Subject: Arc welding robot arm for our small-parts cells

We build welding cells for makers of seat frames, exhaust parts and brackets, and need about 1,000 six-axis arc welding arms a year. On today's arms the torch cable swings beside the forearm, catches on clamps and upsets programs written off line. On the new arm no cable may hang beside the forearm or wrist.

The arm should reach 1,390 mm from its turning axis to the wrist and carry 3 kg. The wrist must take moments of 8.8 N m in roll and bend and 2.9 N m in twist. We need 130°/s or more on the three main axes and 300°/s on the wrist, 300° of turn at the base, 180° of torch twist each way, and repeatability of ±0.1 mm. The end of the forearm must pass between clamps 170 mm apart.

Our beds have four M16 holes on a 260 mm square. The torch cable is 20 mm thick, carries 350 A and ends in an M14 x 1 pin. The arm carries its own wire, on the standard 300 mm spool of 15 kg. The supply is three-phase 200 V, with 1.5 kW for the arm. Without wire, but with its feeder and torch, it may weigh 155 kg, which our fitters' hoists can lift.

The cells run two shifts in spatter and grinding dust, and must pass ISO 10218-1. We can pay about 16,000 euros an arm, without controller and welding supply.

I take it that you have the usual robot builder's works: turning, milling, grinding, gear cutting, sheet metal, welding and painting, with foundries, forges, moulders, extruders, and bearing and drive suppliers within reach.

# The design

**What hangs on each joint**

The allowed moments fix the levers: 8.8 / (3 × 9.81) = 0.30 m from the bend axis, and 2.9 / (3 × 9.81) = 0.10 m from the twist axis. The shoulder's worst case is the arm stretched out level. With estimated masses, in kg × m: lower arm 19 × 0.28, elbow with feeder 23.5 × 0.57, forearm 8 × 0.95, wrist and torch 3 × 1.3, load 3 × 1.51. That is about 35 kg m, or 340 N m. The elbow alone sees about 80 N m.

Reach is 150 mm of shoulder offset, 570 mm of lower arm, and a forearm 640 mm long set 200 mm above the elbow: 150 + 570 + √(640² + 200²) = 1,390 mm.

**Getting a 20 mm cable through a turning forearm**

| Question | Chosen | Alternative, and why it loses |
|---|---|---|
| Torch cable | Through the roll axis, between the fork's prongs, through the wrist | Beside the fork: 153 + 20 = 173 mm, over the 170 mm gap even without slack |
| Roll drive | Motor beside the axis, belt to a hollow reducer | Motor on the axis: it stands where the cable must run |
| Wrist drives | Two motors across the fork's root | Motors at the elbow with nested shafts: the 36 mm bore leaves 8 mm a side for two tubes, their bearings and a guard |
| Elbow drive | Motor and reducer on the elbow | Parallel link from below: saves 7.7 × 9.81 × 0.57 = 43 N m at the shoulder, but adds pivots and cannot fold through the elbow's 220° |
| Wire spool | On the turret | On the elbow: 15 × 9.81 × 0.57 = 84 N m more at the shoulder |
| Harness at the base | Rolling loop round a solid reducer | Hollow turn reducer: a second large reducer type, against the price aim |

The cable passes a 31 mm sleeve in the roll axis and a 42 mm bore in the tool flange. A standard ISO 9409-1 face with room for that bore would be wider than the wrist's 80 mm nose, so the flange has its own pattern: six M4 on a 56 mm circle and a dowel.

**Six axes, from motor to joint**

| Axis | Static load, N m | Motor torque × ratio, N m | Counted on, lasting / peak | Joint speed | Motor speed |
|---|---|---|---|---|---|
| Turn | acceleration only | 5.7 × 121 = 690 | 550 / 1,300 | 150°/s | 3,025 rpm |
| Shoulder | 340 | 5.7 × 121 = 690 | 550 / 1,300 | 150°/s | 3,025 rpm |
| Elbow | 80 | 2.8 × 105 = 294 | 230 / 580 | 170°/s | 2,975 rpm |
| Roll | 8.8, and about 3 for the wrist | 1.27 × 80 = 102 | 25 / 70 | 340°/s | 4,533 rpm |
| Bend | 8.8, and about 3 for the wrist | 0.32 × 100 = 32 | 16 / 34 | 340°/s | 5,667 rpm |
| Twist | 2.9 | 0.32 × 18.3 = 5.9 | 4.5 / 9 | 520°/s | 1,589 rpm |

Stretched out, the arm has about 40 kg m² about the turn axis, so 550 N m brings it to 150°/s in 40 × 2.62 / 550 = 0.19 s, before the motor's own inertia. The roll figure is low because drag in the sealed reducer takes much of the input; that loss is an estimate to be tested.

Turn and shoulder use the same types of motor, reducer and pinion, which serves the price. The cycloidal reducers contain the main bearings. Their outputs hold by friction: at the shoulder, twelve M8 screws at 22 kN give 0.12 × 22,000 × (9 × 0.060 + 3 × 0.043) = 1,770 N m against a peak of 1,300. The elbow's nine give 840 N m against 580. Dowels only set the angle.

Twist runs through a belt, a shaft on the bend axis, stock mitre gears and a spur pair beside the cable. Shims set the mitres to 0.03 mm of backlash, and the spur teeth are cut with little play, for the sake of repeatability. Bending also turns the twist motor, by 3.75° per degree, which the controller corrects.

**A harness that turns 340°**

In the base, four 7 mm power cables and two 6 mm signal cables roll in a greased trough. The tightest power cable bends at 62 mm; with the curve of its lane this is 53 mm, or 7.6 diameters, against a rating of 7.5. One jacket round all four would be about 17 mm thick and bend at under 4 diameters in the same loop.

Above the base, the harness runs in a hose up the lower arm's channel to the elbow. The wrist motors' leads lie beside the torch cable. Current, gas and feeder leads have a 38 mm hose outside the lower arm. The spool turns on a plastic hub because its wire is live.

**Pieces at 1,000 a year**

Sand patterns suit this volume; pressure dies for castings this large would not pay back. Castings mostly have 1.2° of draft and 3 mm of stock on their main machined seats.

| Pieces | Material | Process and what it asks |
|---|---|---|
| Base | Cast iron | Sand cast; weight does no harm on the floor |
| Turret | Ductile iron | Sand cast, milled; carries the shoulder's peaks |
| Lower arm, elbow housing and side cover, forearm tube, fork, prong covers, wrist body | Aluminium A356 | Sand cast, milled; light where the motors must carry it |
| Nose housing, clamp ring, bend cap, spool spindle, union nut | Aluminium 6061-T6 | Milled or turned; small and accurate |
| Elbow rear cover | Aluminium 6061-T6 | Laser cut, tapped |
| Plates, hatches, brackets, arm cover | Mild steel S235 | Laser cut, some bent; thick enough to tap where screws end |
| Wrist shafts, pivot sleeve, tool flange | 42CrMo4 | Turned, seats ground |
| Pinions, transfer shaft, twist gear | 16MnCr5 | Hobbed, case hardened, ground |
| Roll flange | Steel C45 | Turned; short threads |
| Cable sleeve | Acetal | Turned |
| Torch mount, neck cone; nozzle seat | Phenolic laminate; PTFE | Turned; insulate |
| Neck; holder and diffuser; jacket | Copper; brass; stainless steel | Bent tube; turned; bent tube |
| Spool case and lid | ABS | Vacuum formed; cut from sheet |
| Turn stop pad; battery board | Nitrile rubber; FR4 | Cut from sheet; etched |

The forearm tube is 87 mm square with 5 mm walls. Even the elbow's peak of 580 N m stresses it by under 20 MPa: (87⁴ − 77⁴) / 12 = 1.84 × 10⁶ mm⁴ gives 14 MPa before corners and draft, against a fatigue strength of about 60 MPa in the T6 temper, which the drawing must call for. Casting sets the wall, not load.

Motors, reducers, bearings, belts, seals, feeder and collision sensor are bought.

**Building it and getting back in**

The turn reducer goes under the turret, and both onto the base. Shoulder drive, lower arm, elbow and forearm follow. The wrist is shimmed on the bench, then set between the prongs. The three belt motors slide on slotted plates to tension their belts. Harness, covers, feeder, spool and torch come last. Hatches open to the roll belt and the wrist motors' plugs; the connector plate draws out with its cable bracket. Apart from the sealed roll unit, reducers and wrist gears have grease inlets and outlets.

**Against the brief**

| Target | Verdict |
|---|---|
| Reach 1,390 mm | Met |
| 3 kg; 8.8 / 8.8 / 2.9 N m | Met by calculation: 25 / 16 / 4.5 N m lasting |
| 130°/s main axes, 300°/s wrist | By ratio 150 and 340°/s at the slowest, if the motors reach 3,025 and 5,667 rpm; 900 W at 5.7 N m means a rated 1,508 rpm, so their top speeds must be confirmed, then the cycle tested |
| Base turn 300°, twist ±180° | Met: 340° and ±200° |
| Repeatability ±0.1 mm | To be tested; twist play alone is estimated at ±0.06 mm at the tip, so the other axes' play must be worked out first |
| 170 mm gap | Met with the prongs square to the gap: 153 mm |
| No cable beside forearm or wrist | Met |
| M16 on 260 mm; 20 mm cable, 350 A, M14 pin; 300 mm spool | Sizes met; the neck's heating at 350 A to be tested |
| 200 V, 1.5 kW | Voltage met; power not shown, since the motors' ratings add up to 2.85 kW: the cycle's draw must be worked out, and capped in the controller if too high |
| 155 kg | Met on the estimate: 139 kg |
| Two shifts, spatter, dust | To be tested, the rolling cables first |
| ISO 10218-1 | To be tested; all axes have brakes, the first three have hard stops. Safety functions and the stops' strength are still to be worked out: the turn stop's 6.5 mm pad must take ½ × 40 × 2.62² = 137 J and the motor's own share, too much for the roughly 3 cm³ of rubber that is struck, so it needs a larger buffer |
| 16,000 euros | Not costed, so quotes must be gathered and added up before release; shared main drives, sand castings, stock mitres and flat sheet serve it |

Some weak spots stay open. The rolling cables have almost no margin on bend radius, the signal cables least, at 45 mm or 7.55 diameters: their maker must confirm the life, or the trough must grow. The wire liner loops about 830 mm behind the turn axis in the drawn pose, and further when the arm leans back; the cell must leave that room. Hoses still bow outside the lower arm and elbow. The elbow stops at 85° down, because from 91° the fork would meet the turret. Tools need an adapter for the special flange. The buyer has yet to say whether the cells allow for the liner, the hoses, this stop and the adapter.

design.py (build123d, millimetres) builds the pieces and their assembly, and ends with product, the parts list, where each made piece names the folder of its shop programs. Its other words: bodies: what moves as one, the first standing still; joins: how the copies of a body hold; joints: a tree, each at 0 in the pose drawn; couples: gears, screws, belts and cables; cables: drawn only; order: each copy with the way it comes from, and how far; show: about six seconds of the product at work; stands: false if it is held, hung or bolted down; mounted: what a wall, door or bench holds; yearly: how many are made in a year; spec: the ratings, loads, sizes and flows of such a product; drives: what moves each axis; tools: tool points with their payload; tolerances: datums, sizes and fits that matter, by piece. Part 1 of 6:

FILE: design.py
"""Six-axis arc welding robot with its torch cable inside the arm: 3 kg payload, 1,390 mm reach.

Each link has its own frame on its joint: x forward, y to the robot's left, z up, with the lower arm upright and forearm and wrist level.
An outline is a chain of circles (u, v, radius), anticlockwise and joined by tangents; a negative radius is a hollow corner.
A turned piece is a list of steps (diameter, from, to) outside and another inside.
"""

import math
from collections import namedtuple
from functools import cache

from build123d import *


FLAT, SIDE, FRONT = Plane.XY, Plane.XZ, Plane.YZ  # levels run upward, to the robot's right, and forward
PITCH = {3: 0.5, 4: 0.7, 5: 0.8, 6: 1, 8: 1.25, 10: 1.5}
CLEARANCE = {3: 3.4, 4: 4.5, 5: 5.5, 6: 6.6, 8: 9, 16: 18}
CAP_HEAD = {3: (5.5, 2.5), 4: (7, 3), 5: (8.5, 4), 6: (10, 5), 8: (13, 6), 16: (24, 14)}  # ISO 4762: head, key
GAUGE = {3: 3.04, 4: 4.76}  # sheet that gives a screw of that size one diameter of thread
BONDED_SEAL, HARD_WASHER = (6.7, 11, 1), (8.4, 16, 1.6)  # under the drain screws and the reducers' output screws
DRAFT, STOCK, LEAD_IN, SLIP = 1.2, 3, 0.5, 0.02  # casting draft, machining stock, chamfer of a seat, play of a pilot
SPIGOT, TIGHT, POINT = 3, 0.02, 0.3  # length of a pilot, interference of a press fit, a drill's point in diameters
BEARING_FIT, WIDE_SLIP = 0.014, 0.07  # interference of a bearing ring, play of a large pilot
EDGE_BREAK, PAD_BEVEL = 0.4, 1  # milled round the castings' joint faces, and cast round their motor pads

Screws = namedtuple("Screws", "plane level way spots m length grip sunk washer", defaults=[False, 0])  # level: the joint face; way: toward the heads
Bore = namedtuple("Bore", "plane mouth steps lead_in", defaults=[LEAD_IN])  # steps: (diameter, floor), from the mouth inward
Dowel = namedtuple("Dowel", "plane level spot d length")
Turned = namedtuple("Turned", "outside inside edge", defaults=[(), 0.3])
Motor = namedtuple("Motor", "name side plate pilot pilot_h circle m shaft shaft_l key stator brake encoder grams seal", defaults=[()])  # seal: outside, width
Cycloid = namedtuple("Cycloid", "name flange flange_t body back front out_d out_z circle m group out_m dowel module sun planet pins wall pad motor grams")
Belt = namedtuple("Belt", "pitch teeth small large")
Buffer = namedtuple("Buffer", "d height m stud")
Bulkhead = namedtuple("Bulkhead", "plane body flats nut")  # plane: on the panel's outer face, looking out
Trunk = namedtuple("Trunk", "d lay lane loop_r")  # lay: each cable's side, outward and upward; lane and loop: radii of the bundle's middle


def polar(radius, angle, u=0, v=0):
    return u + radius * math.cos(math.radians(angle)), v + radius * math.sin(math.radians(angle))


def circle_of(diameter, count, start=0):
    return [polar(diameter / 2, start + 360 * k / count) for k in range(count)]


def grid(us, vs):
    return [(u, v) for k, u in enumerate(us) for v in (vs[::-1] if k % 2 else vs)]


def oblong(u0, u1, v0, v1, r):
    return [(u0 + r, v0 + r, r), (u1 - r, v0 + r, r), (u1 - r, v1 - r, r), (u0 + r, v1 - r, r)]


def inset(circles, wall):
    return [(u, v, r - wall) for u, v, r in circles]


def moved(plane, u, v, level=0):
    return Plane(plane.from_local_coords((u, v, level)), plane.x_dir, plane.z_dir)


def radial(plane, angle, level=0):
    """A plane on another's axis that looks outward at that angle; its x runs along the axis."""
    return Plane(plane.from_local_coords((0, 0, level)), plane.z_dir, plane.from_local_coords(polar(1, angle)) - plane.origin)


def trunk_spots(trunk, gap):
    return [(u * (trunk.d + gap) / 2, v * (trunk.d + gap) / 2) for u, v in trunk.lay]


def belt_span(belt):
    """The distance between the pulleys at which the belt is taut."""
    r1, r2 = (n * belt.pitch / math.tau for n in (belt.small, belt.large))
    free = belt.teeth * belt.pitch - math.pi * (r1 + r2)
    return (free + math.sqrt(free**2 - 8 * (r2 - r1) ** 2)) / 4


# ---- Axes
SHOULDER_X, SHOULDER_Z, ARM_L, ROLL_Z, FOREARM_L, TWIST_Z, FLANGE_X = 150, 450, 570, 200, 640, 30, 185
POSE = {"turn": -7, "shoulder": -31, "elbow": 42, "roll": 44, "bend": 51, "twist": -57}
# The elbow's range counts from the lower arm; with the shoulder it gives the forearm +240 / -225 degrees from the horizon.
# From 91 degrees down the fork would meet the turret, wherever the shoulder stands.
RANGE = {"turn": (-170, 170), "shoulder": (-90, 155), "elbow": (-135, 85), "roll": (-150, 150), "bend": (-90, 135), "twist": (-200, 200)}
OVERRUN = 1  # degrees past its range at which turn and elbow touch their pads

# ---- Motors, reducers and belts
MAIN_MOTOR = Motor("AC servomotor 200 V 900 W, 5.7 N m, with 24 V brake 8 N m, absolute encoder and oil seal", 110, 12, 95, 5, 130, 8, 19, 32, 6, 112, 45, 27, 7500, (35, 7))
ELBOW_MOTOR = Motor("AC servomotor 200 V 450 W, 2.8 N m, with 24 V brake 3.2 N m, absolute encoder and oil seal", 80, 8, 70, 3, 90, 6, 14, 26, 5, 85, 33, 24, 3900, (24, 7))
ROLL_MOTOR = Motor("AC servomotor 200 V 400 W, 1.27 N m, with 24 V brake 1.27 N m and absolute encoder", 60, 7, 50, 3, 70, 4, 14, 35, 0, 72, 30, 22, 1700)
WRIST_MOTOR = Motor("AC servomotor 200 V 100 W, 0.32 N m, with 24 V brake 0.32 N m and absolute encoder", 40, 5, 30, 2.5, 46, 3, 8, 22, 0, 56, 26, 18, 650)
SOCKET_D, SOCKET_L, PLUG_L = 16, 9, 30  # M16 motor connectors
FLAT_SOCKET, FLAT_PLUG = (7, 6, 5), (9, 8, 1.5, 9.5)  # those of the wrist motors: half sizes, and heights over the frame
MAIN = Cycloid("cycloidal reducer 121 to 1, 600 N m, with main bearings and seal", 190, 18, 160, 14, 42, 140, 48, 175, 8,
               ((60, -16), (60, 0), (60, 16), (43, 0)), 8, (61, 27), 1, 18, 54, 40, 30, 152, MAIN_MOTOR, 9000)
SMALL = Cycloid("cycloidal reducer 105 to 1, 245 N m, with main bearings and seal", 133, 14, 112, 10, 34, 94, 40, 123, 5,
                ((40, -17), (40, 17), (26, 0)), 8, (40, 0), 0.7, 20, 52, 40, 24, 108, ELBOW_MOTOR, 3800)
O_RING_CORD, O_RING_GAP, CRANK_D, CRANK_GEAR_W = 2.5, 2, 16, 8
CHIP_ROOM_W, CHIP_ROOM_R = 4, 0.5  # the groove in a pinion's bore in which broach and grinding wheel run out
THIN_CORD, GROOVE_DEPTH, GROOVE_W = 1.5, 1.2, 2  # O-rings on the pilots of motor and output; all are squeezed by a fifth
ROLL_BELT, BEND_BELT, TWIST_BELT = Belt(5, 64, 25, 40), Belt(3, 228, 26, 26), Belt(3, 197, 16, 60)  # HTD 5M and 3M
BELT_W, PULLEY_W, FLAT_DEPTH = 9, 10, 0.5
HUB_SCREW, RIM_SCREW = (3, 4, -9.3), (4, 6, 0.5)  # set screws of the motor pulleys and the driven ones: thread, length, level
BEARINGS = {"686": (6, 13, 5), "688": (8, 16, 5), "698": (8, 19, 6), "pivot": (25, 47, 8), "twist": (50, 66, 8)}

TURN_SEAT = Plane((0, 0, 160), (0, -1, 0), (0, 0, -1))  # a seat looks from the motor toward the output
SHOULDER_SEAT = moved(SIDE, SHOULDER_X, SHOULDER_Z, 54)
HUB_SEAT, ELBOW_SEAT = SIDE.offset(-SHOULDER_SEAT.origin.Y), SIDE.offset(50)
HEAD_SEAT = moved(ELBOW_SEAT, 0, ARM_L)


def case_screws(unit, seat):
    return Screws(seat, 0, 1, circle_of(unit.circle, 16, 360 / 32), unit.m, 30 if unit is MAIN else 25, unit.flange_t)


def output_screws(unit, seat, length, grip):
    return Screws(seat, unit.out_z, 1, [polar(r, 60 + 120 * k + a) for k in range(3) for r, a in unit.group], unit.out_m, length, grip, washer=HARD_WASHER[2])


def output_dowel(unit, seat):
    radius, angle = unit.dowel
    return Dowel(seat, unit.out_z, polar(radius, 60 + angle), 8, 20)


def motor_screws(motor, plane, level, length):
    return Screws(plane, level, -1, circle_of(motor.circle, 4, 45), motor.m, length, motor.plate)


def seat_bore(unit, seat, sunk=0):
    return Bore(seat, sunk, [(unit.flange + 2, 0)] * bool(sunk) + [(unit.body, -unit.back - O_RING_GAP), (unit.motor.pilot, -unit.wall - STOCK - 1)])


def grease_port(unit, seat):
    return Screws(seat, -unit.wall, -1, [(-unit.pad / 2 + 6.5, 0)], 6, 5, 0)


def drain_plug(screws, spot=(0, 0)):
    return Screws(screws.plane, screws.level + screws.grip, 1, [spot], 6, 8, 0, washer=BONDED_SEAL[2])


# ---- Base
FOOT, FOOT_T, ANCHOR_PITCH, ANCHOR_SEAT, WASHER_T = 300, 22, 260, 32, 3
FOOT_DOWELS, FOOT_DOWEL_D = [(0, -140), (0, 140)], 10
DRUM_D, DRUM_H, TROUGH_D, BASE_FLOOR = 252, 168, 230, 10  # the drum's rim runs in the skirt's groove as a labyrinth
POST_D, POST_H, POST_HOLLOW = 170, 116, (152, 90)  # the post that carries the turn reducer
BOX_BACK, BOX_HALF, BOX_H, BOX_WALL, BOX_FRAME = -235, 95, 140, 8, 12
BOX_WINDOW = oblong(-77, 77, 22, 120, 8)
# Each trunk is a loose bundle of thin robot cables, rated to flex at 7.5 diameters. They roll in a loop in the greased trough
POWER_TRUNK, SIGNAL_TRUNK = TRUNKS = Trunk(7, grid((-1, 1), (-1, 1)), 105.5, 66), Trunk(6, grid((0,), (-1, 1)), 93.5, 55)
TRUNK_GAP, LOOP_ANGLE = 0.5, -5  # between the cables, and where the loop leaves the floor at mid travel
TROUGH_ENTRY = (140, 44, -17)  # angle, level and slope at which the trunks come down from the connector box, close to the post
POST_WINDOW = oblong(-36, 36, 24, 76, 14)  # the way from the connector box to the grease drain
TURN_STOP_END, TURN_STOP_HALF, TURN_STOP_Z = -176, 8, 160  # the lug on the connector box
TURN_STOP = oblong(TURN_STOP_END, -118, -TURN_STOP_HALF, TURN_STOP_HALF, 4)
STOP_PAD_T, STOP_PAD_H, STOP_PAD_X = 6.5, 19, -129  # the pad wraps the lug
PLATE_T = GAUGE[4]
PLATE_OUTLINE = oblong(-90, 90, 8, 134, 6)
SOCKET_SPOTS, SOCKET_CUTOUT, SOCKET_HOLES = [(57, 71), (-3, 71)], (35, 66), (32, 83)  # size 10 B bulkhead housings
LATCH_HALF, LATCH_PIVOT, LATCH_REACH = 28.5, 15, 49  # their two levers, which are worked from above and below
BOARD_SPOT, BOARD, BOARD_HOLES, SPACER_L = (-48, 94), (48, 38, 1.6), grid((-19, 19), (-14, 14)), 6
BATTERY_SPOT, BATTERY, BATTERY_EARS = (-48, 47), (52, 30, 16), [(0, -19), (0, 19)]
ANCHORS = Screws(FLAT, 0, 1, grid(*[(-ANCHOR_PITCH / 2, ANCHOR_PITCH / 2)] * 2), 16, 40, FOOT_T - 2, washer=WASHER_T)
BED_Z = ANCHORS.length - ANCHORS.grip - WASHER_T  # the top of the cell's bed, which takes the anchor screws
BASE_SCREWS, BASE_DOWEL = output_screws(MAIN, TURN_SEAT, 35, 20), output_dowel(MAIN, TURN_SEAT)
# A tube leads the turn reducer's old grease out through the connector plate
BASE_DRAIN, DRAIN_OUTLET, DRAIN_TUBE_D = drain_plug(BASE_SCREWS), Screws(FRONT, BOX_BACK - PLATE_T, -1, [(-37.5, 68.5)], 10, 20, 0), 6
DRAIN_FITTING = Turned([(BASE_DRAIN.m, -5, 0), (11, 0, 19)], [(3, -5, 3), (DRAIN_TUBE_D, 3, 19)])
BASE_PILOT = Bore(FLAT, POST_H, [(MAIN.out_d, TURN_SEAT.origin.Z - MAIN.out_z)])
PLATE_SCREWS = Screws(FRONT, BOX_BACK, -1, grid((-84, 84), (14, 71, 128)), 5, 12, PLATE_T)
EARTH_SCREW, EARTH_SEAT = Screws(FRONT, BOX_BACK + BOX_FRAME, -1, [(67, 31)], 5, 8, 0, washer=0.8), 16
SOCKET_SCREWS = Screws(FRONT, BOX_BACK - PLATE_T, -1, [(y + u * SOCKET_HOLES[0] / 2, z + v * SOCKET_HOLES[1] / 2) for y, z in SOCKET_SPOTS for u, v in grid((-1, 1), (-1, 1))], 4, 10, 5)
BOARD_SCREWS = Screws(moved(FRONT, *BOARD_SPOT), BOX_BACK, 1, BOARD_HOLES, 3, 12, SPACER_L + BOARD[2])
BATTERY_SCREWS = Screws(moved(FRONT, *BATTERY_SPOT), BOX_BACK, 1, BATTERY_EARS, 3, 6, 3)
# Both trunks are tied to the waist of a bracket's tongue ahead of their loop; the bracket comes out with the connector plate
TIE_W, TIE_T, TIE_HEAD = 4.8, 1.3, (7, 5)
TONGUE_T, TONGUE_BEND, TONGUE_Y, TONGUE_Z, TONGUE_HALF, TONGUE_END, TONGUE_TOE = GAUGE[3], 3, 38, 52, 16, -124, 15
TONGUE_WAIST, WAIST_HALF, TONGUE_CORNER, TRUNK_TIES = (-148, -132), POWER_TRUNK.d, 1.5, (-144, -136)
TIED_TRUNKS = [[(y + u, TONGUE_Z + v, trunk.d / 2) for u, v in trunk_spots(trunk, 0)]
               for trunk, y in zip(TRUNKS, (TONGUE_Y + POWER_TRUNK.d, TONGUE_Y - TONGUE_T - SIGNAL_TRUNK.d / 2))]
TONGUE_SCREWS = Screws(FRONT, BOX_BACK, 1, [(TONGUE_TOE + 7, TONGUE_Z + v) for v in (-9, 9)], 4, 8, TONGUE_T)

# ---- Turret
SKIRT_D, SKIRT_Z, RIM_Z, DECK_D, DECK_Z = 320, 163, 181, 256, 187
SKIRT_GROOVE = (188, 258, 172)
RIM_CIRCLE = 298
DISC_R, TURRET_PARTING, TURRET_RIGHT, WEB_LEFT, DISC_LEFT, CRADLE_WALL = 115, 62, 69, 57, 27, 12
UPRIGHT = [(-116, 180, 12), (100, 180, 12), (172, 215, -60), (SHOULDER_X, SHOULDER_Z, DISC_R), (-62, 290, 60)]
CRADLE_EDGE = [(70, 160, 0), (70, 620, 0), (-DISC_LEFT, 620, 0), (-DISC_LEFT + 20, 468, 20), (-12, 385, -40), (56, 160, 0)]
MOTOR_BAY = [(-190, 160, 10), (54, 160, 10), (34, 380, 30), (130, 455, -88), (22, 600, 10), (-190, 600, 10)]
LEG_POCKET = [(86, 235, 8), (136, 312, 8), (86, 330, 8)]
BUTTRESS, BUTTRESS_RIGHT = [(-34, 182, 10), (66, 182, 10), (146, 232, -60), (115, 308, 10), (120, 346, 5), (84, 326, 20), (-8, 238, 30)], 108
BUTTRESS_POCKET = [(-8, 222, 10), (52, 222, 10), (88, 306, 10), (0, 240, 10)]
STOP_R, STOP_LEVEL, SHOULDER_BUFFER = 119, 93, Buffer(32, 25, 8, 20)
REAR_STOP = oblong(SHOULDER_X - STOP_R - 18, SHOULDER_X - STOP_R + 18, SHOULDER_Z - 62, SHOULDER_Z - SHOULDER_BUFFER.height, 4)
TOP_LUG, TOP_LUG_Z, TOP_LUG_LEFT = (122, 180), 594, 40
HOSE_D, HOSE_BORE, HOSE_HOLE, HOSE_SPOT = 34, 29, 38, (-78, 240)
TRUNK_ANGLES, TRUNK_HOLE_D, TRUNK_SEAT, TRUNK_GRIP = (173, 187), 20, 23, 0.5  # the deck's grommets squeeze each cable of the trunks
TRUNK_HOLES = [polar(POWER_TRUNK.lane, angle) for angle in TRUNK_ANGLES]
JUNCTION, JUNCTION_EARS, TURRET_JUNCTION = (36, 48, 30), [(0, -29), (0, 29)], (-80, 302)
TURN_CASE_SCREWS, SHOULDER_CASE_SCREWS = case_screws(MAIN, TURN_SEAT), case_screws(MAIN, SHOULDER_SEAT)
TURN_MOTOR_SCREWS, SHOULDER_MOTOR_SCREWS = (motor_screws(MAIN_MOTOR, seat, -MAIN.wall, 25) for seat in (TURN_SEAT, SHOULDER_SEAT))
TURN_BORE, SHOULDER_BORE = seat_bore(MAIN, TURN_SEAT), seat_bore(MAIN, SHOULDER_SEAT, TURRET_RIGHT + SHOULDER_SEAT.origin.Y)
RIM_HOLES = Screws(FLAT, SKIRT_Z, -1, [polar(RIM_CIRCLE / 2, a) for a in sorted([*range(30, 360, 30), 135])], 8, 0, 0)  # for zone dogs and the spool bracket
STOP_ANGLE = 180 - RANGE["turn"][1] - OVERRUN  # the flanks of the lug under the skirt lie flat on the base's pad
SKIRT_LUG = [(*polar(TURN_STOP_HALF + STOP_PAD_T + 2, way * (STOP_ANGLE - 90), *polar(r, way * STOP_ANGLE)), 2) for r, way in ((131, -1), (156, -1), (156, 1), (131, 1))]
FRONT_BUFFER = Screws(FRONT, SHOULDER_X - SHOULDER_BUFFER.height - 2, 1, [(-STOP_LEVEL, SHOULDER_Z - STOP_R)], SHOULDER_BUFFER.m, SHOULDER_BUFFER.stud, 0)
REAR_BUFFER = FRONT_BUFFER._replace(plane=FLAT, level=SHOULDER_Z - SHOULDER_BUFFER.height - 2, spots=[(SHOULDER_X - STOP_R, -STOP_LEVEL)])
GAUGE_HOLES = Screws(SHOULDER_SEAT, SHOULDER_BORE.mouth, 1, [polar(104, 45), polar(104, 270)], 6, 8, 0)  # for the gauge that sets the shoulder's zero
LUG_SCREW, LUG_SEAT = Screws(FLAT, TOP_LUG_Z - 2, 1, [(TOP_LUG[1] - 18, -55)], 8, 12, 0), 21  # takes the shipping bracket
TURRET_JUNCTION_SCREWS = Screws(moved(SIDE, *TURRET_JUNCTION), WEB_LEFT, -1, JUNCTION_EARS, 4, 10, 4)

# ---- Wire spool, for the standard 300 mm spool with a 50.5 mm bore
SPOOL_X, SPOOL_Z, STAND_Y, STAND_T, STAND_BEND, STAND_TOP, STAND_REACH = -120, 421, 143, 9.53, 12, 600, 212
STAND_HALF, STAND_NECK, STAND_TOE, LINER_D = 36, 16, 60, 8
P_CLIP_D = 12  # diameter of the cable, pipe or hose that it holds
P_CLIP_W = 12  # width of the steel band
P_CLIP_T = 0.8  # thickness of the band
P_CLIP_LINER = 1.5  # thickness of the rubber under the band
P_CLIP_BEND = 1.5  # inner radius of the upper leg's bend
P_CLIP_HOLE = 5.3  # screw hole
P_CLIP_HX = 13.5  # from the bundle's axis to the screw
P_CLIP_END = 19.5  # from the bundle's axis to the legs' end
P_CLIP_RUN = 5.93  # straight rubber on the lower leg
P_CLIP_ARC = 289  # how far the rubber goes round the loop
P_CLIP_WIDE = 14.4  # width over the rubber
CLIP_Z, CLIP_LEGS = P_CLIP_D / 2 + P_CLIP_LINER + P_CLIP_T, 2 * P_CLIP_T + 0.2
SPOOL_PLANE = Plane((SPOOL_X, STAND_Y + STAND_T, SPOOL_Z), (1, 0, 0), (0, 1, 0))
CASE_D, CASE_L, CASE_WALL, CASE_EDGE, CASE_BOSS, LID_T = 326, 136, 2.15, 22, (100, 14), 3
LID_SPIGOT, LID_WASHER, LID_GAP, SPOOL_BORE = 18, 2, 0.4, 50.5
HAND_HOLE, HAND_LEVEL, HAND_ANGLES = 50, 104, (90, 225)  # fingers push the spool out through these
# The wire is live, so the spool touches only a plastic hub and its nut. Spool and drive pin to ISO 544, S 300
SPOOL_SEAT, SPOOL_W, DRIVE_PIN, HUB_THREAD, AXLE_D, AXLE_START, AXLE_GROOVE = 24, 103, (9.5, 44.5), 48, 25, 17, (23.9, 129, 130.3)
SPOOL_END = SPOOL_SEAT + SPOOL_W
SPINDLE = Turned([(63, CASE_WALL, AXLE_START), (AXLE_D, AXLE_START, CASE_L), (LID_SPIGOT - 0.3, CASE_L, CASE_L + LID_T)], (), 0.5)
SPOOL_HUB = Turned([(32, AXLE_START, AXLE_START + 1), (104, AXLE_START + 1, SPOOL_SEAT), (50, SPOOL_SEAT, SPOOL_END - 7), (HUB_THREAD, SPOOL_END - 7, CASE_L - 1)],
                   [(AXLE_D + 0.2, AXLE_START, AXLE_GROOVE[1]), (38, AXLE_GROOVE[1], CASE_L - 1)], 0.5)
# The liner starts in a guide that lies on the tangent of the half-used coil
GUIDE_SCREW, GUIDE_LEAN, GUIDE_HOLE = Screws(SIDE, -STAND_REACH, -1, [(SPOOL_X, STAND_TOP - STAND_T / 2)], 5, 10, CLIP_LEGS), 40, 25
GUIDE_OFFSET = (GUIDE_SCREW.spots[0][1] - SPOOL_Z) * math.sin(math.radians(GUIDE_LEAN)) + P_CLIP_HX
GUIDE_PORT = radial(FLAT, -GUIDE_LEAN - math.degrees(math.acos(GUIDE_OFFSET / (CASE_D / 2 - 4))), STAND_REACH + CLIP_Z - SPOOL_PLANE.origin.Y)
WIRE_GUIDE = (-38, 0, 12)  # mouth, the liner's seat and end, from the clip
STAND_SCREWS = Screws(FLAT, RIM_Z, 1, RIM_HOLES.spots[4:6], 8, 25, STAND_T)
SPINDLE_SCREWS = Screws(SPOOL_PLANE, CASE_WALL, -1, circle_of(40, 3, 90), 6, 25, STAND_T + CASE_WALL)
LID_SCREW = Screws(SPOOL_PLANE, CASE_L + LID_T, 1, [(0, 0)], 8, 20, LID_WASHER)

# ---- The panel on the spool stand where the welding supply's three lines plug in; they hang to the floor in a free loop
PANEL_T, PANEL_BEND, PANEL_X, PANEL_Y, PANEL_Z, PANEL_HALF, PANEL_LEG, PANEL_TAPER = 2.28, 3, (-210, -106), 20, 330, 60, 32, -190
PANEL_SCREWS = Screws(moved(SIDE, SPOOL_X, PANEL_Z), -STAND_Y, 1, [(0, -48), (0, 48)], 6, 10, PANEL_T)
PANEL_BACK = Plane((PANEL_X[0], (PANEL_Y + STAND_Y) / 2, PANEL_Z), (0, 0, 1), (-1, 0, 0))
DRESS_D = 38
BULKHEADS = {"Hose fitting": Bulkhead(moved(SIDE, -134, PANEL_Z, -PANEL_Y), Turned([(40, -13, 0), (46, 0, 36)], [(32, -13, 8), (DRESS_D, 8, 36)], 1), 46, 5),
             "Current socket": Bulkhead(PANEL_BACK, Turned([(32, -30, 0), (36, 0, 24)], [(14, -30, -12), (5, -12, -6), (13, -6, 24)], 1), 36, 4),
             "Gas coupling": Bulkhead(moved(PANEL_BACK, 40, 0), Turned([(16, -22, 0), (19, 0, 32)], [(8, -22, -6), (5, -6, 14), (9, 14, 32)], 1), 19, 2.8),
             "Feeder socket": Bulkhead(moved(PANEL_BACK, -40, 0), Turned([(20, -18, 0), (24, 0, 20)], [(8, -18, -8), (2, -8, 8), (18, 8, 20)], 1), 24, 3)}

# ---- Lower arm
HUB_R, HEAD_R, ARM_HALF, ARM_FLANK = 100, 60, 52, 14
HUB_IN, HEAD_IN, ARM_IN, ARM_PARTING, HEAD_OUT, HUB_OUT, ARM_OUT = 83, 86, 113, 134, 138, 145, 193
ARM_WEB, CHANNEL_Z, HOSE_LEVEL = (130, 141), (155, 457), 170
ARM_OUTLINE = [(0, 0, HUB_R), (ARM_HALF + 160, 175, -160), (ARM_HALF + 100, 505, -100), (0, ARM_L, HEAD_R), (-ARM_HALF - 100, 505, -100), (-ARM_HALF - 160, 175, -160)]
FLANK_RUN, HEAD_RAMP = (40, 583), (445, 525)
RIB_Z, RIB_PITCH, RIB_HALF = 150, 46, 28  # the ribs of the inner side
SADDLE_Z, SADDLE_HOLES = (RIB_Z + RIB_PITCH, RIB_Z + 4 * RIB_PITCH), (-14, 14)  # the clamps of the harness hose
SADDLE_SCREWS = Screws(SIDE, ARM_WEB[1], -1, grid(SADDLE_HOLES, SADDLE_Z), 6, 20, ARM_WEB[1] - ARM_WEB[0])
NOTCH_Z, NOTCH = (190, 430), (11, 24)
ARM_LUG = (2.5, 22.5, 137)  # from and to in degrees ahead of the arm, radius
# The elbow's stop: a lug inside the head, with a buffer on each flank
ELBOW_BUFFER, HEAD_LUG_HALF, HEAD_LUG_R, HEAD_LUG_IN, HEAD_LUG_ANGLE = Buffer(25, 15, 6, 10), 12, (68, 94), 55, -sum(RANGE["elbow"]) / 2
HEAD_LUG = Plane((0, 0, ARM_L), SIDE.from_local_coords(polar(1, HEAD_LUG_ANGLE - 90)), SIDE.z_dir)
HEAD_BUFFERS = [Screws(radial(HEAD_LUG, 90, HEAD_LUG_IN + 13), way * HEAD_LUG_HALF, way, [(0, 80.5)], ELBOW_BUFFER.m, ELBOW_BUFFER.stud, 0) for way in (1, -1)]
FLANK_RELIEF = oblong(-ARM_HALF - 20, 11 - ARM_HALF, 464, 510, 6)  # clears the elbow's rear cover while the buffer gives
HUB_SCREWS, HEAD_SCREWS = output_screws(MAIN, HUB_SEAT, 55, 41), output_screws(SMALL, HEAD_SEAT, 55, 41)
HUB_DOWEL, HEAD_DOWEL = output_dowel(MAIN, HUB_SEAT), output_dowel(SMALL, HEAD_SEAT)
HUB_DRAIN, HEAD_DRAIN = drain_plug(HUB_SCREWS, polar(45, 240)), drain_plug(HEAD_SCREWS)
HUB_RELIEF = (MAIN.body + 8, MAIN.front + 2)
HUB_PILOT, HEAD_PILOT = Bore(HUB_SEAT, HUB_RELIEF[1], [(MAIN.out_d, MAIN.out_z)]), Bore(HEAD_SEAT, HEAD_IN + HEAD_SEAT.origin.Y, [(SMALL.out_d, SMALL.out_z)])
ARM_HUBS = {"shoulder": (HUB_PILOT, HUB_SCREWS, HUB_DOWEL, HUB_DRAIN), "elbow": (HEAD_PILOT, HEAD_SCREWS, HEAD_DOWEL, HEAD_DRAIN)}
ARM_COVER_T, CLAMP_Z, CLAMP_LEVEL = 2.28, 285, 240
ARM_COVER_Z = (CHANNEL_Z[0], SADDLE_Z[1] + 30)  # above the cover's end the hose bows out of the channel and swings with the elbow
ARM_COVER = inset(oblong(-ARM_HALF, ARM_HALF, *ARM_COVER_Z, 5), 1)
ARM_COVER_SCREWS = Screws(SIDE, ARM_OUT, 1, grid((-45, 45), (ARM_COVER_Z[0] + 16, ARM_COVER_Z[1] - 16)), 5, 10, ARM_COVER_T)
CLAMP_SCREWS = Screws(SIDE, ARM_OUT, 1, grid((-45, 45), (CLAMP_Z,)), 5, 20, ARM_COVER_T + 9)

# ---- Elbow
ELBOW_FRONT, ELBOW_BACK, ELBOW_SIDE, ELBOW_WALL, HUMP_R, BARREL_R, HOOD_R = 70, -12, 128, 7, 80, 68, 58
BOX_Z, SIDE_COVER_END = (92, 238), 186
ROLL_MOTOR_ANGLE = -50
ROLL_MOTOR_SPOT = polar(belt_span(ROLL_BELT), ROLL_MOTOR_ANGLE, 0, ROLL_Z)


def elbow_crown(side, r):
    """The upper outline of the elbow: motor bulge, hump round the roll axis, and the junction box out to that side."""
    return [(50, 140, 44), (0, ROLL_Z, HUMP_R), (-84, BOX_Z[1] + 15, -15), (r - side, BOX_Z[1] - r, r), (r - side, BOX_Z[0] + r, r), (-56, BOX_Z[0] - 10, -10)]


HOOD, ELBOW_SILL = [(-34, -17, 12), (12, -17, 12), (112, 55, -58)], [(-35, 81, 11), (42, 81, 11)]
ELBOW_WELL = [(-30, 84, 7), (40, 84, 7)]  # the floor of the belt room
ELBOW_BROW = oblong(-82, -40, BARREL_R + 3, BOX_Z[0] + 5, 5)
HUMP_PAD, HUMP_LUG = oblong(0, 58, 230, ROLL_Z + HUMP_R - 2, 4), oblong(-6, 6, 270, ROLL_Z + HUMP_R + 7, 2)
ANVIL_ANGLE = RANGE["elbow"][1] + OVERRUN + HEAD_LUG_ANGLE - 90  # of the two faces that meet the arm's buffers
ANVIL_TOE, ANVIL_HEEL, ANVIL_END = (polar(HEAD_LUG_HALF + ELBOW_BUFFER.height + 2, ANVIL_ANGLE + 90, *polar(r, ANVIL_ANGLE)) for r in (84, 50, 92))
ANVILS = [[(*ANVIL_HEEL, 2), (*ANVIL_TOE, 2), (60, 64, 5), (40, 71, 5), (0, 76, 0), (0, 60, 0)],
          [(-14, 62, 2), (-74, 64, 3), (-ANVIL_END[0], ANVIL_END[1], 2), (-ANVIL_HEEL[0], ANVIL_HEEL[1], 2)]]
ROLL_AXIS = moved(FRONT, 0, ROLL_Z)
ROLL_SEAT, ROLL_BOSS = 58, 42
# Hollow strain wave unit, size 32
WAVE_FLANGE, WAVE_FLANGE_T, WAVE_BODY, WAVE_DEPTH, WAVE_OUT_D, WAVE_OUT_Z, WAVE_BORE, WAVE_SHAFT, WAVE_IN_D, WAVE_IN_Z = 147, 11, 115, 32.5, 97, 25, 36, 44, 54, -39.5
WAVE_RECESS, WAVE_OUT_THREAD, WAVE_IN_THREAD = 49, 7.5, 4.5
ROLL_BORE = Bore(ROLL_AXIS, ELBOW_FRONT, [(WAVE_FLANGE + 1, ROLL_SEAT), (WAVE_BODY, ROLL_BOSS - 1)])
ROLL_CASE_SCREWS = Screws(ROLL_AXIS, ROLL_SEAT, 1, circle_of(132, 12), 5, 20, WAVE_FLANGE_T)
ROLL_PULLEY_SCREWS = Screws(FLAT, PULLEY_W / 2, -1, circle_of(46, 6), 4, 14, PULLEY_W, True)
ROLL_BELT_X = ROLL_SEAT + WAVE_IN_Z - PULLEY_W / 2
ELBOW_CASE_SCREWS, ELBOW_MOTOR_SCREWS = case_screws(SMALL, ELBOW_SEAT), motor_screws(ELBOW_MOTOR, ELBOW_SEAT, -SMALL.wall, 20)
ELBOW_BORE = seat_bore(SMALL, ELBOW_SEAT)
REAR_COVER_T, TORCH_CABLE_D, TORCH_HOLE = 4.76, 20, 24
REAR_COVER = inset(elbow_crown(ELBOW_SIDE, 8) + ELBOW_SILL, 1)
REAR_COVER_SCREWS = Screws(FRONT, ELBOW_BACK, -1, [(-100, 229), (-100, 101), (30, 80), (72, 205), (36, 261), (-36, 261)], 5, 16, REAR_COVER_T)
BELT_HATCH, BELT_HATCH_D, BELT_OPENING, HATCH_T = moved(ROLL_AXIS, -6, 7), 102, 80, 1.9  # the roll belt is laid on and checked through this
BELT_HATCH_SCREWS = Screws(BELT_HATCH, ELBOW_BACK - REAR_COVER_T, -1, circle_of(91, 4), 4, 8, HATCH_T)
LEAD_CLIP_R, LEAD_CLIP_ANGLE = 57, 225  # holds the wrist's leads on the cover
LEAD_CLIP_SCREW = Screws(ROLL_AXIS, ELBOW_BACK, 1, [polar(P_CLIP_HX, LEAD_CLIP_ANGLE + 90, *polar(LEAD_CLIP_R, LEAD_CLIP_ANGLE))], 5, 8, CLIP_LEGS)
ROLL_MOTOR_PLANE = Plane((ELBOW_BACK - REAR_COVER_T - PLATE_T, *ROLL_MOTOR_SPOT), (0, *polar(-1, ROLL_MOTOR_ANGLE)), (1, 0, 0))
ROLL_EARS, WRIST_EARS, TENSION = [(0, -39), (0, 39)], [(-33, 0), (33, 0)], 2  # slots of the motor plates
ROLL_MOTOR_SCREWS = motor_screws(ROLL_MOTOR, ROLL_MOTOR_PLANE, 0, 12)
TIP_RELIEF, TIP_RELIEFS = 8, [polar(ROLL_MOTOR.circle / 2, ROLL_MOTOR_ANGLE + 45 + 90 * k, *ROLL_MOTOR_SPOT) for k in range(4)]  # for the motor screws' tips
ROLL_PLATE_SCREWS = Screws(ROLL_MOTOR_PLANE, PLATE_T, -1, ROLL_EARS, 4, 10, PLATE_T)
SIDE_COVER, SIDE_COVER_WALL, SIDE_WINDOW = oblong(ELBOW_BACK, ELBOW_FRONT, BOX_Z[0] + 1, BOX_Z[1] - 1, 11), 5, oblong(6, 54, 116, 214, 10)
SIDE_COVER_SCREWS = Screws(SIDE, ELBOW_SIDE, 1, grid((0, 58), (105, 225)), 5, 35, 25)
SIDE_HOSE_SPOT, ELBOW_JUNCTION = (29, -160), (-78, 150)
LEAD_HOLE, LEAD_HOLE_D, LEAD_D, LEAD_SPOTS = Plane((34, 68.7, 103.6), (1, 0, 0), (0, *polar(1, -40))), 28, 6, grid((4, -4), (4, -4))  # for the leads of two motors
ELBOW_JUNCTION_SCREWS = Screws(moved(FRONT, *ELBOW_JUNCTION), ELBOW_BACK, 1, JUNCTION_EARS, 4, 8, 4)
SHELF_T, SHELF_BEND, SHELF_Y, SHELF_Z, SHELF_TOP, SHELF_END = 6.35, 8, (-78, 2), 70, 116, -190
SHELF_SCREWS = Screws(FRONT, ELBOW_BACK, -1, [(-62, 102), (-14, 102)], 6, 20, REAR_COVER_T + SHELF_T)
FEEDER_X, FEEDER_HALF, FEEDER_DRUM, FEEDER_TOP = -120, 66, 100, 222
FEEDER_SCREWS = Screws(FLAT, SHELF_Z + SHELF_T, 1, grid((FEEDER_X - 59, FEEDER_X + 59), (-66, -40)), 5, 12, 6)
FEEDER_DRUM_PLANE = moved(SIDE, FEEDER_X, FEEDER_SCREWS.level + FEEDER_DRUM / 2 + 3)
FEEDER_HEAD_SCREWS = Screws(FEEDER_DRUM_PLANE, 20, -1, circle_of(70, 3, -90), 5, 25, 14)
# The socket that grips the dress hose stands forward on the feeder's head, and so stays behind the lower arm when the elbow is thrown back
DRESS_INLET, DRESS_SOCKET = moved(SIDE, FEEDER_X + 30, FEEDER_TOP - 20, 76), Turned([(DRESS_D + 5, -3, 16)], [(DRESS_D, 0, 16)])

# ---- Forearm
ROLL_OUT = ROLL_SEAT + WAVE_OUT_Z
RING_D, RING_PILOT, TUBE_X, TUBE_FLANGE_T, TUBE_SIDE, TUBE_WALL, FORK_X, FORK_PILOT = 128, 96, 93, 11, 87, 5, 280, 62
ROLL_FLANGE = Turned([(WAVE_RECESS - SLIP, ROLL_OUT - 0.9, ROLL_OUT), (RING_D, ROLL_OUT, TUBE_X)],
                     [(WAVE_SHAFT + 1.5, ROLL_OUT - 0.9, ROLL_OUT + 2), (34, ROLL_OUT + 2, TUBE_X - 4), (RING_PILOT, TUBE_X - 4, TUBE_X)])
CABLE_SLEEVE = Turned([(33.9, 2, TUBE_X - 4), (61, TUBE_X - 4, TUBE_X - 1)], [(31, 2, TUBE_X - 1)], 0.5)  # it stands out behind the pulley
ROLL_OUTPUT_SCREWS = Screws(FRONT, ROLL_OUT, 1, circle_of(72, 12), 5, 12, 6)
SLEEVE_SCREWS = Screws(FRONT, TUBE_X - 4, 1, circle_of(52, 3), 3, 8, 3)
TUBE_SCREWS = Screws(FRONT, TUBE_X, 1, [polar(57, 90 * k + a) for k in range(4) for a in (-17, 17)], 5, 16, TUBE_FLANGE_T - 2)
FORK_SCREWS = Screws(FRONT, FORK_X, -1, grid((-26, 26), (-26, 26)), 6, 20, 9)
FORK_DOWEL = Dowel(FRONT, FORK_X, (35, 12), 4, 10)
TUBE_RECESS, TUBE_MOUTH, TUBE_ENDS = Bore(FRONT, TUBE_X - SPIGOT, [(84, TUBE_X + 3)]), 52, (TUBE_X - SPIGOT - STOCK, FORK_X + SPIGOT + STOCK)
FORK_BORE = Bore(FRONT, FORK_X, [(FORK_PILOT, FORK_X + 8)])
PRONG_IN, PRONG_FLOOR, PRONG_OUT, PRONG_RIM, COVER_OUT, COVER_WALL, TIP_R = 48, 53, 64, 5.5, 76.5, 3.5, 38
PRONG = [(318, -46, 30), (450, 124, 200), (FOREARM_L, 0, TIP_R), (470, 312, -300), (318, -18, 30)]
HUMP, HUMP_HALF = [(FORK_X - STOCK, -40, 0), (440, -40, 0), (440, 6, 0), (325, -40, 80), (FORK_X - STOCK, 40, 0)], (40, 56)
THROAT_X, THROAT_R, THROAT_FLOOR, THROAT_HOLE, THROAT_SPOT, CROTCH_X = 306, 36, -15, 32, (0, 1.5), 453
WRIST_MOTOR_Z, MOTOR_SEAT, BELT_LEVEL = -49, 49, 66
BEND_MOTOR_X, TWIST_MOTOR_X = (FOREARM_L - math.sqrt(belt_span(belt) ** 2 - WRIST_MOTOR_Z**2) for belt in (BEND_BELT, TWIST_BELT))
MOTOR_ROOM, MOTOR_ROOM_HALF, MOTOR_WINDOW = oblong(304, CROTCH_X - 5, -70.5, -19.5, 9), 38, oblong(-26.5, 26.5, -21, 26, 4)
# The wrist motors' sockets look up, under a hatch in the throat's floor
PLUG_OPENING, PLUG_HATCH = oblong(326, 424, -36, 36, 6), [(342, -23, 22), (428, -41, 4), (428, 41, 4), (342, 23, 22)]
PLUG_HATCH_SCREWS, PLUG_HATCH_WALL = Screws(FLAT, THROAT_FLOOR, 1, grid((350, 426), (-41, 41)), 4, 8, HATCH_T), 8
BEND_MOTOR_PLANE = moved(SIDE, BEND_MOTOR_X, WRIST_MOTOR_Z, MOTOR_SEAT)
TWIST_MOTOR_PLANE = Plane((TWIST_MOTOR_X, MOTOR_SEAT, WRIST_MOTOR_Z), (1, 0, 0), (0, 1, 0))
BEND_MOTOR_SCREWS, TWIST_MOTOR_SCREWS = (motor_screws(WRIST_MOTOR, plane, 0, 8) for plane in (BEND_MOTOR_PLANE, TWIST_MOTOR_PLANE))
BEND_PLATE_SCREWS, TWIST_PLATE_SCREWS = (Screws(plane, 0, 1, WRIST_EARS, 4, 10, GAUGE[WRIST_MOTOR.m]) for plane in (BEND_MOTOR_PLANE, TWIST_MOTOR_PLANE))
COVER_SPOTS, COVER_BOSS = [(294, -26), (374, -70), (476, -68.5), (574, -47.5), (574, 20), (476, 6), (374, 6)], 11
RIGHT_COVER_SCREWS, LEFT_COVER_SCREWS = (Screws(SIDE, way * PRONG_OUT, way, COVER_SPOTS, 4, 12, 6) for way in (1, -1))
COVER_NOTCH_R = 4.2
COVER_NOTCHES = [[(*spot, COVER_NOTCH_R), (*polar(7, angle, *spot), COVER_NOTCH_R)] for spot, angle in zip(COVER_SPOTS, (180, 270, 275, 280, 100, 90, 90))]  # the screws' seats are open to the edge
BEND_AXIS = moved(SIDE, FOREARM_L, 0)
# Flat strain wave unit, size 17; levels along the bend axis
BEND_FLANGE, BEND_NOSE, BEND_OUT_D, BEND_CUP, BEND_OUT, BEND_BOSS, BEND_SEAT, BEND_BACK = 62, 49, 36, 42, 30, 34, 42, 54
BEND_BORE = Bore(BEND_AXIS, BEND_BACK + 3, [(BEND_FLANGE, BEND_SEAT), (BEND_NOSE + 1, BEND_BOSS - 1)])
BEND_BEARING, BEND_CAP_FACE, SHAFT_SEAL, CAP_O_RING = BEND_BACK - 2, BEND_BACK + 6.2, (8, 14, 3), 46
BEND_CAP = Turned([(24, BEND_BEARING + 0.2, BEND_BACK), (BEND_FLANGE - SLIP, BEND_BACK, BEND_BACK + 3), (48, BEND_BACK + 3, BEND_CAP_FACE)],
                  [(16, BEND_BEARING + 0.2, BEND_BEARING + 5.2), (SHAFT_SEAL[1], BEND_BEARING + 5.2, BEND_CAP_FACE)])  # leaves the shaft end play
CAP_PORTS = Screws(BEND_AXIS, BEND_CAP_FACE, 1, [polar(18.5, 65), polar(18.5, -65)], 6, 6, 0)  # grease goes in at the first port and out at the second
BEND_SHAFT = Turned([(6, 33, 38), (8, 38, 42), (11, 42, 44), (9, 44, BEND_BEARING), (8, BEND_BEARING, BELT_LEVEL + 5)])
BEND_CASE_SCREWS = Screws(BEND_AXIS, BEND_SEAT, 1, circle_of(56, 8), 3, 20, BEND_BACK + 3 - BEND_SEAT)
BEND_OUTPUT_SCREWS = Screws(SIDE, BEND_OUT, 1, circle_of(25, 6), 4, 16, 8)
PIVOT_SEAT, PIVOT_FLANGE, PIVOT_BOSS, PIVOT_D, EAR_FACE = 41, 46, 57, BEARINGS["pivot"][1], 22
PIVOT_BORE = Bore(BEND_AXIS, -PIVOT_BOSS, [(PIVOT_D, 1 - PRONG_IN)])
PULLER_GROOVES, PULLER_D = circle_of(PIVOT_D + 3, 2), 8  # a puller's claws reach behind the pivot bearing
PIVOT_GROOVE = (43.6, 42.5, 42.5 + GROOVE_W)  # for the sleeve's O-ring
CIRCLIP_GROOVE, CIRCLIP_T = (23.9, 56.5, 57.8), 1.2  # DIN 471
PIVOT_SCREWS = Screws(SIDE, -PIVOT_SEAT, -1, circle_of(36.6, 4, 45), 3, 12, 6, True)
PULLEY_FLAT = (8, BELT_LEVEL - 4, BELT_LEVEL + 5)

# ---- Wrist
GEAR_MODULE, GEAR_TEETH, PINION_TEETH, MITRE_MODULE, MITRE_TEETH = 0.8, 88, 18, 1, 20
BACKLASH, FINE_BACKLASH = 0.04, 0.016  # taken off the teeth of each gear: ahead of a reducer, and in the twist axis's last pair
MITRE_FACE, MITRE_TOE, MITRE_BACK, MITRE_HUB, MITRE_BORE = 0.3, 7.5, 16.5, 14, 8  # share of the cone that has teeth; the shaft's end and the back from the apex
MITRE_KEY, MITRE_KEY_Z, MITRE_SCREW = (2, 8, 1.2), 12.2, (3, 3, 13.8)  # DIN 6885: width, length, depth in the shaft
TRANSFER_Y = math.sqrt((GEAR_MODULE * (GEAR_TEETH + PINION_TEETH) / 2) ** 2 - TWIST_Z**2)
TWIST_AXIS, TRANSFER_AXIS = moved(FRONT, 0, TWIST_Z), moved(FRONT, TRANSFER_Y, 0)
PULLEY_SHAFT, PULLEY_BEARINGS = Turned([(MITRE_BORE, TRANSFER_Y + MITRE_TOE, BELT_LEVEL + 5)]), (TRANSFER_Y + MITRE_BACK, 55.5)
PIVOT_SLEEVE = Turned([(PIVOT_FLANGE - SLIP, PIVOT_SEAT, 47), (27, 47, 48.5), (25 + BEARING_FIT, 48.5, 60)],
                      [(24, PIVOT_SEAT, PIVOT_SEAT + 1.5), (16 - BEARING_FIT, PIVOT_SEAT + 1.5, PULLEY_BEARINGS[0] + 5),
                       (SHAFT_SEAL[1], PULLEY_BEARINGS[0] + 5, PULLEY_BEARINGS[1]), (16, PULLEY_BEARINGS[1], 60)])
RIGHT_CHEEK, LEFT_CHEEK, DRUM_OUT = (21, 32), (-17, -31), -46

NOSE_D, NOSE_X, NOSE_JOINT, NOSE_END, GEAR_X, GEAR_W = 80, 124, 156, 172, 139, 8
CHEEK = [(0, 0, 36), (80, -58, -60), (130, 16, 6), (130, 46, 6), (34, 28, 26)]
GEAR_DRUM, BRIDGE = [(0, 0, 37.5), (22, 13, 33)], oblong(30, 80, 45, 55, 3)
ZERO_LUG = oblong(-30, -8, 14, 40, 3)
DRUM_PORTS = [CAP_PORTS._replace(plane=radial(SIDE, angle, -26), level=37.4, spots=[(0, 0)]) for angle in (180, 270)]  # grease for the mitres
NOSE_PORTS = CAP_PORTS._replace(plane=TWIST_AXIS, level=NOSE_X, way=-1, spots=circle_of(62, 2, 90))  # and for the spur pair
NOSE_SCREWS = Screws(TWIST_AXIS, NOSE_JOINT, 1, [polar(43, a) for a in (45, 135, 225, 290, 340)], 3, 20, 13)
NOSE_LUG, LOBE_R, LOBE_RELIEF = 10, 14, 16
NOSE_DOWEL = Dowel(TWIST_AXIS, NOSE_JOINT, polar(13.3, -45, TRANSFER_Y, -TWIST_Z), 3, 8)
NOSE_BORE = Bore(TWIST_AXIS, NOSE_JOINT, [(73, 131), (52, 127), (47, NOSE_X - 1)])
# The transfer shaft slides in with its bearings. The first shim is chosen for 0.03 backlash in the mitres, the second for no end play
MITRE_SHIM, END_SHIM = (15.5, 18.7, 0.5), (9, 12.7, 1)
TRANSFER_BORE = Bore(TRANSFER_AXIS, NOSE_JOINT, [(19.5, MITRE_BACK + 7), (19, MITRE_BACK - MITRE_SHIM[2]), (15.5, 12)])
DRUM_BORE, CHEEK_BORE = Bore(SIDE, DRUM_OUT, [(PIVOT_FLANGE, -PIVOT_SEAT), (30.5, -18.5)]), Bore(SIDE, RIGHT_CHEEK[1], [(BEND_OUT_D, BEND_OUT)])
TRANSFER_SHAFT = Turned([(MITRE_BORE, MITRE_TOE, MITRE_BACK + 6), (10, MITRE_BACK + 6, GEAR_X - 1), (GEAR_MODULE * (PINION_TEETH + 2), GEAR_X - 1, GEAR_X + GEAR_W + 1),
                         (8, GEAR_X + GEAR_W + 1, NOSE_JOINT), (6, NOSE_JOINT, NOSE_JOINT + 5)])
TWIST_GEAR = Turned([(GEAR_MODULE * (GEAR_TEETH + 2), GEAR_X, GEAR_X + GEAR_W), (58, GEAR_X + GEAR_W, NOSE_END - 9), (55, NOSE_END - 9, NOSE_END - 8)], [(50, GEAR_X, NOSE_END - 8)])
KEY, KEY_X = (4, 10, 2.5), 147.5  # DIN 6885
WRIST_BORE, NUT_X = 42, 133
TOOL_FLANGE = Turned([(45, NOSE_X + 1, NUT_X - 1), (48, NUT_X - 1, GEAR_X + 2), (50 - SLIP / 2, GEAR_X + 2, NOSE_END), (55, NOSE_END, FLANGE_X - 7), (64, FLANGE_X - 7, FLANGE_X)], [(WRIST_BORE, NOSE_X + 1, FLANGE_X)])
NOSE_FACE = NOSE_END - 0.2  # the bearing stands proud, so that the clamp ring grips it
HOUSING_BORE, LOBE_BORE = Bore(TWIST_AXIS, NOSE_FACE, [(66, NOSE_END - 8), (61, NOSE_JOINT - 4)]), Bore(TRANSFER_AXIS, NOSE_JOINT, [(13, NOSE_JOINT + 5 + END_SHIM[2])])
CLAMP_RING = Turned([(NOSE_D - 1, NOSE_END, NOSE_END + 5)], [(62, NOSE_END, NOSE_END + 5)])
CLAMP_RING_SCREWS = Screws(TWIST_AXIS, NOSE_END, 1, circle_of(71.5, 6, 30), 3, 10, 5, True)

# ---- Torch, from the flange's face
MOUNT_L, SENSOR_D, SENSOR_THREAD, SENSOR_NOSE, SENSOR_END, NUT_THREAD = 13, 62, 42, 46.5, 53, 38
# Current and gas pass from the cable's pin through an insulated socket in the sensor to the neck; all outer metal is dead
CABLE_END, SOCKET_X, NECK_FACE, PIN_THREAD, NECK_PILOT = -2, 16, 48, 14, 14
SENSOR_BUSH = Turned([(33, 12, SENSOR_END)], [(22, 12, SOCKET_X), (28, SOCKET_X, SENSOR_END)])
POWER_SOCKET = Turned([(28, SOCKET_X, NECK_FACE)], [(PIN_THREAD, SOCKET_X, 28), (8, 28, 34), (NECK_PILOT, 34, NECK_FACE)], 0.5)
POWER_PIN = Turned([(17, CABLE_END, SOCKET_X), (PIN_THREAD, SOCKET_X, 26)], [(8, CABLE_END, 26)])
SENSOR_LEAD_D, SENSOR_LEAD_Y, SENSOR_JACK_SPOT, SENSOR_JACK = 3, -7, (-14.5, 0), (5, 10)  # the switch's two-core lead plugs into the sensor's back
SENSOR_LOCK = Screws(FLAT, -33, -1, [(8.5, 0)], 4, 10, 0)
MOUNT_SCREWS, MOUNT_DOWEL = Screws(FRONT, 0, 1, circle_of(56, 6), 4, 12, 6), Dowel(FRONT, 0, (0, 28), 4, 8)  # the hollow flange's own pattern
FLANGE_HOLES = MOUNT_SCREWS._replace(plane=FLAT, level=FLANGE_X, grip=5)  # tapped for a tool plate from 5 thick
TORCH_MOUNT = Turned([(WRIST_BORE - 0.05, -3, 0), (66, 0, MOUNT_L)], [(32, -3, 1), (SENSOR_THREAD, 1, MOUNT_L)])
# The neck: a 7/16 inch copper tube in a glass sleeve and a 5/8 inch steel jacket. Each layer: diameter, wall, start, and end short of the copper's
NECK_D, NECK_PITCH, NECK_SEAT, NECK_KNEE, NECK_R, NECK_BEND, NECK_TAIL = 11.112, 0.907, 11.2, 157, 50, 45, 38  # its end is threaded 7/16-28 UNEF
CONDUCTOR, NECK_SLEEVE, JACKET = (NECK_D, 2.4, 55, 0), (13.4, 1.1, 70, 14), (15.875, 1.2, 78, 14)
NECK_HOLDER = Turned([(NECK_PILOT - 0.04, 35, NECK_FACE), (27, NECK_FACE, SENSOR_END + 0.5), (15.8, SENSOR_END + 0.5, NECK_SLEEVE[2])],
                     [(7, 35, CONDUCTOR[2]), (NECK_SEAT, CONDUCTOR[2], NECK_SLEEVE[2])], 0.5)
NECK_KEY, NECK_GROOVE = Dowel(FRONT, NECK_FACE, (0, 10.3), 3, 6), (NECK_PILOT - 2 * GROOVE_DEPTH, 38, 38 + GROOVE_W)
NUT_LIP, NUT_END, NUT_FLATS, CONE_D, CONE_END, CONE_BORE = 56, 58.5, (41, 51.5), 30, 105, 16
DIFFUSER = Turned([(16, -10, 6), (11, 6, 21)], [(NECK_D, -10, 1.5), (10.2, 1.5, 3), (5, 3, 21)])
NOZZLE_SEAT = Turned([(22, -22, -10)], [(CONE_BORE, -22, -JACKET[3]), (11.3, -JACKET[3], -10)], 0.5)
GAS_HOLE, DIFFUSER_FLATS, TIP_THREAD, TIP_DEPTH, NOZZLE_END, NECK_LINER_D = (2.5, 9.5), (9, 15), 6, 8, 42, 3.2

# ---- Pin holes for the gauges that set each axis's zero; each plane lies on the skin and looks out
ZERO_PIN, ZERO_DEPTH = 4, 5
ZERO_HOLES = {"Base": [moved(FLAT, -RIM_CIRCLE / 2, 0, TURN_STOP_Z)],
              "Lower arm": [radial(SIDE, -55, 92).offset(HUB_R - 1.2), radial(HEAD_SEAT, 180, 50).offset(HEAD_R - 0.5)],
              "Elbow housing": [radial(ELBOW_SEAT, 180, -12).offset(BARREL_R), moved(FLAT, ELBOW_FRONT - 10, 0, ROLL_Z + HUMP_R + 6)],
              "Roll flange": [radial(FRONT, 90, TUBE_X - 5).offset(RING_D / 2)], "Fork": [radial(BEND_AXIS, 90, BEND_BOSS + 4).offset(TIP_R - 1)],
              "Wrist body": [moved(FLAT, -19, y, 40) for y in (-26.5, 33)], "Nose housing": [radial(TWIST_AXIS, 90, NOSE_JOINT + 4).offset(NOSE_D / 2)]}

# ---- Grommets: bore, hole and wall. Those of the deck and the motor leads are slit, and go on once the cables' ends have passed
DECK_GROMMETS = {"Deck": POWER_TRUNK, "Signal deck": SIGNAL_TRUNK}
GROMMET_WAYS = {**{name: trunk_spots(trunk, TRUNK_GAP) for name, trunk in DECK_GROMMETS.items()}, "Lead": LEAD_SPOTS}
GROMMETS = {**{name: (trunk.d - TRUNK_GRIP, TRUNK_HOLE_D, DECK_Z - SKIRT_GROOVE[2]) for name, trunk in DECK_GROMMETS.items()}, "Web": (HOSE_BORE, HOSE_HOLE, TURRET_RIGHT - WEB_LEFT),
            "Side cover": (HOSE_BORE, HOSE_HOLE, SIDE_COVER_WALL + 1), "Torch cable": (TORCH_CABLE_D, TORCH_HOLE, HATCH_T),
            "Throat": (TORCH_CABLE_D + 2, THROAT_HOLE, THROAT_X - FORK_BORE.steps[0][1]), "Lead": (LEAD_D, LEAD_HOLE_D, ELBOW_WALL + 1)}
ANGLED, BOOT_R, BOOT_BEND = {"Web": 45, "Side cover": 90}, 22, 45  # the harness hose's grommets: the way they point, and their bend
BOOT_CUFF = 12  # the hose's end lies in this cuff, and a tie draws the rubber into its corrugations

# Earth terminal and grease nipples
RING_TERMINAL_HOLE = 5.3  # hole in the ring
RING_TERMINAL_B = 9.5  # ring's outer diameter
RING_TERMINAL_T = 0.8  # ring thickness
RING_TERMINAL_F = 7.3  # from the stud's axis to the sleeve
RING_TERMINAL_H = 10.5  # sleeve length
RING_TERMINAL_BARREL = 4.0  # barrel's outer diameter; its bore is BARREL - 2 T
RING_TERMINAL_BARRELL = 4.8  # barrel length
RING_TERMINAL_SLEEVE = 4.9  # sleeve diameter before crimping
GREASE_NIPPLE_D = 6  # thread, major diameter
GREASE_NIPPLE_DEEP = 5.5  # length of the thread
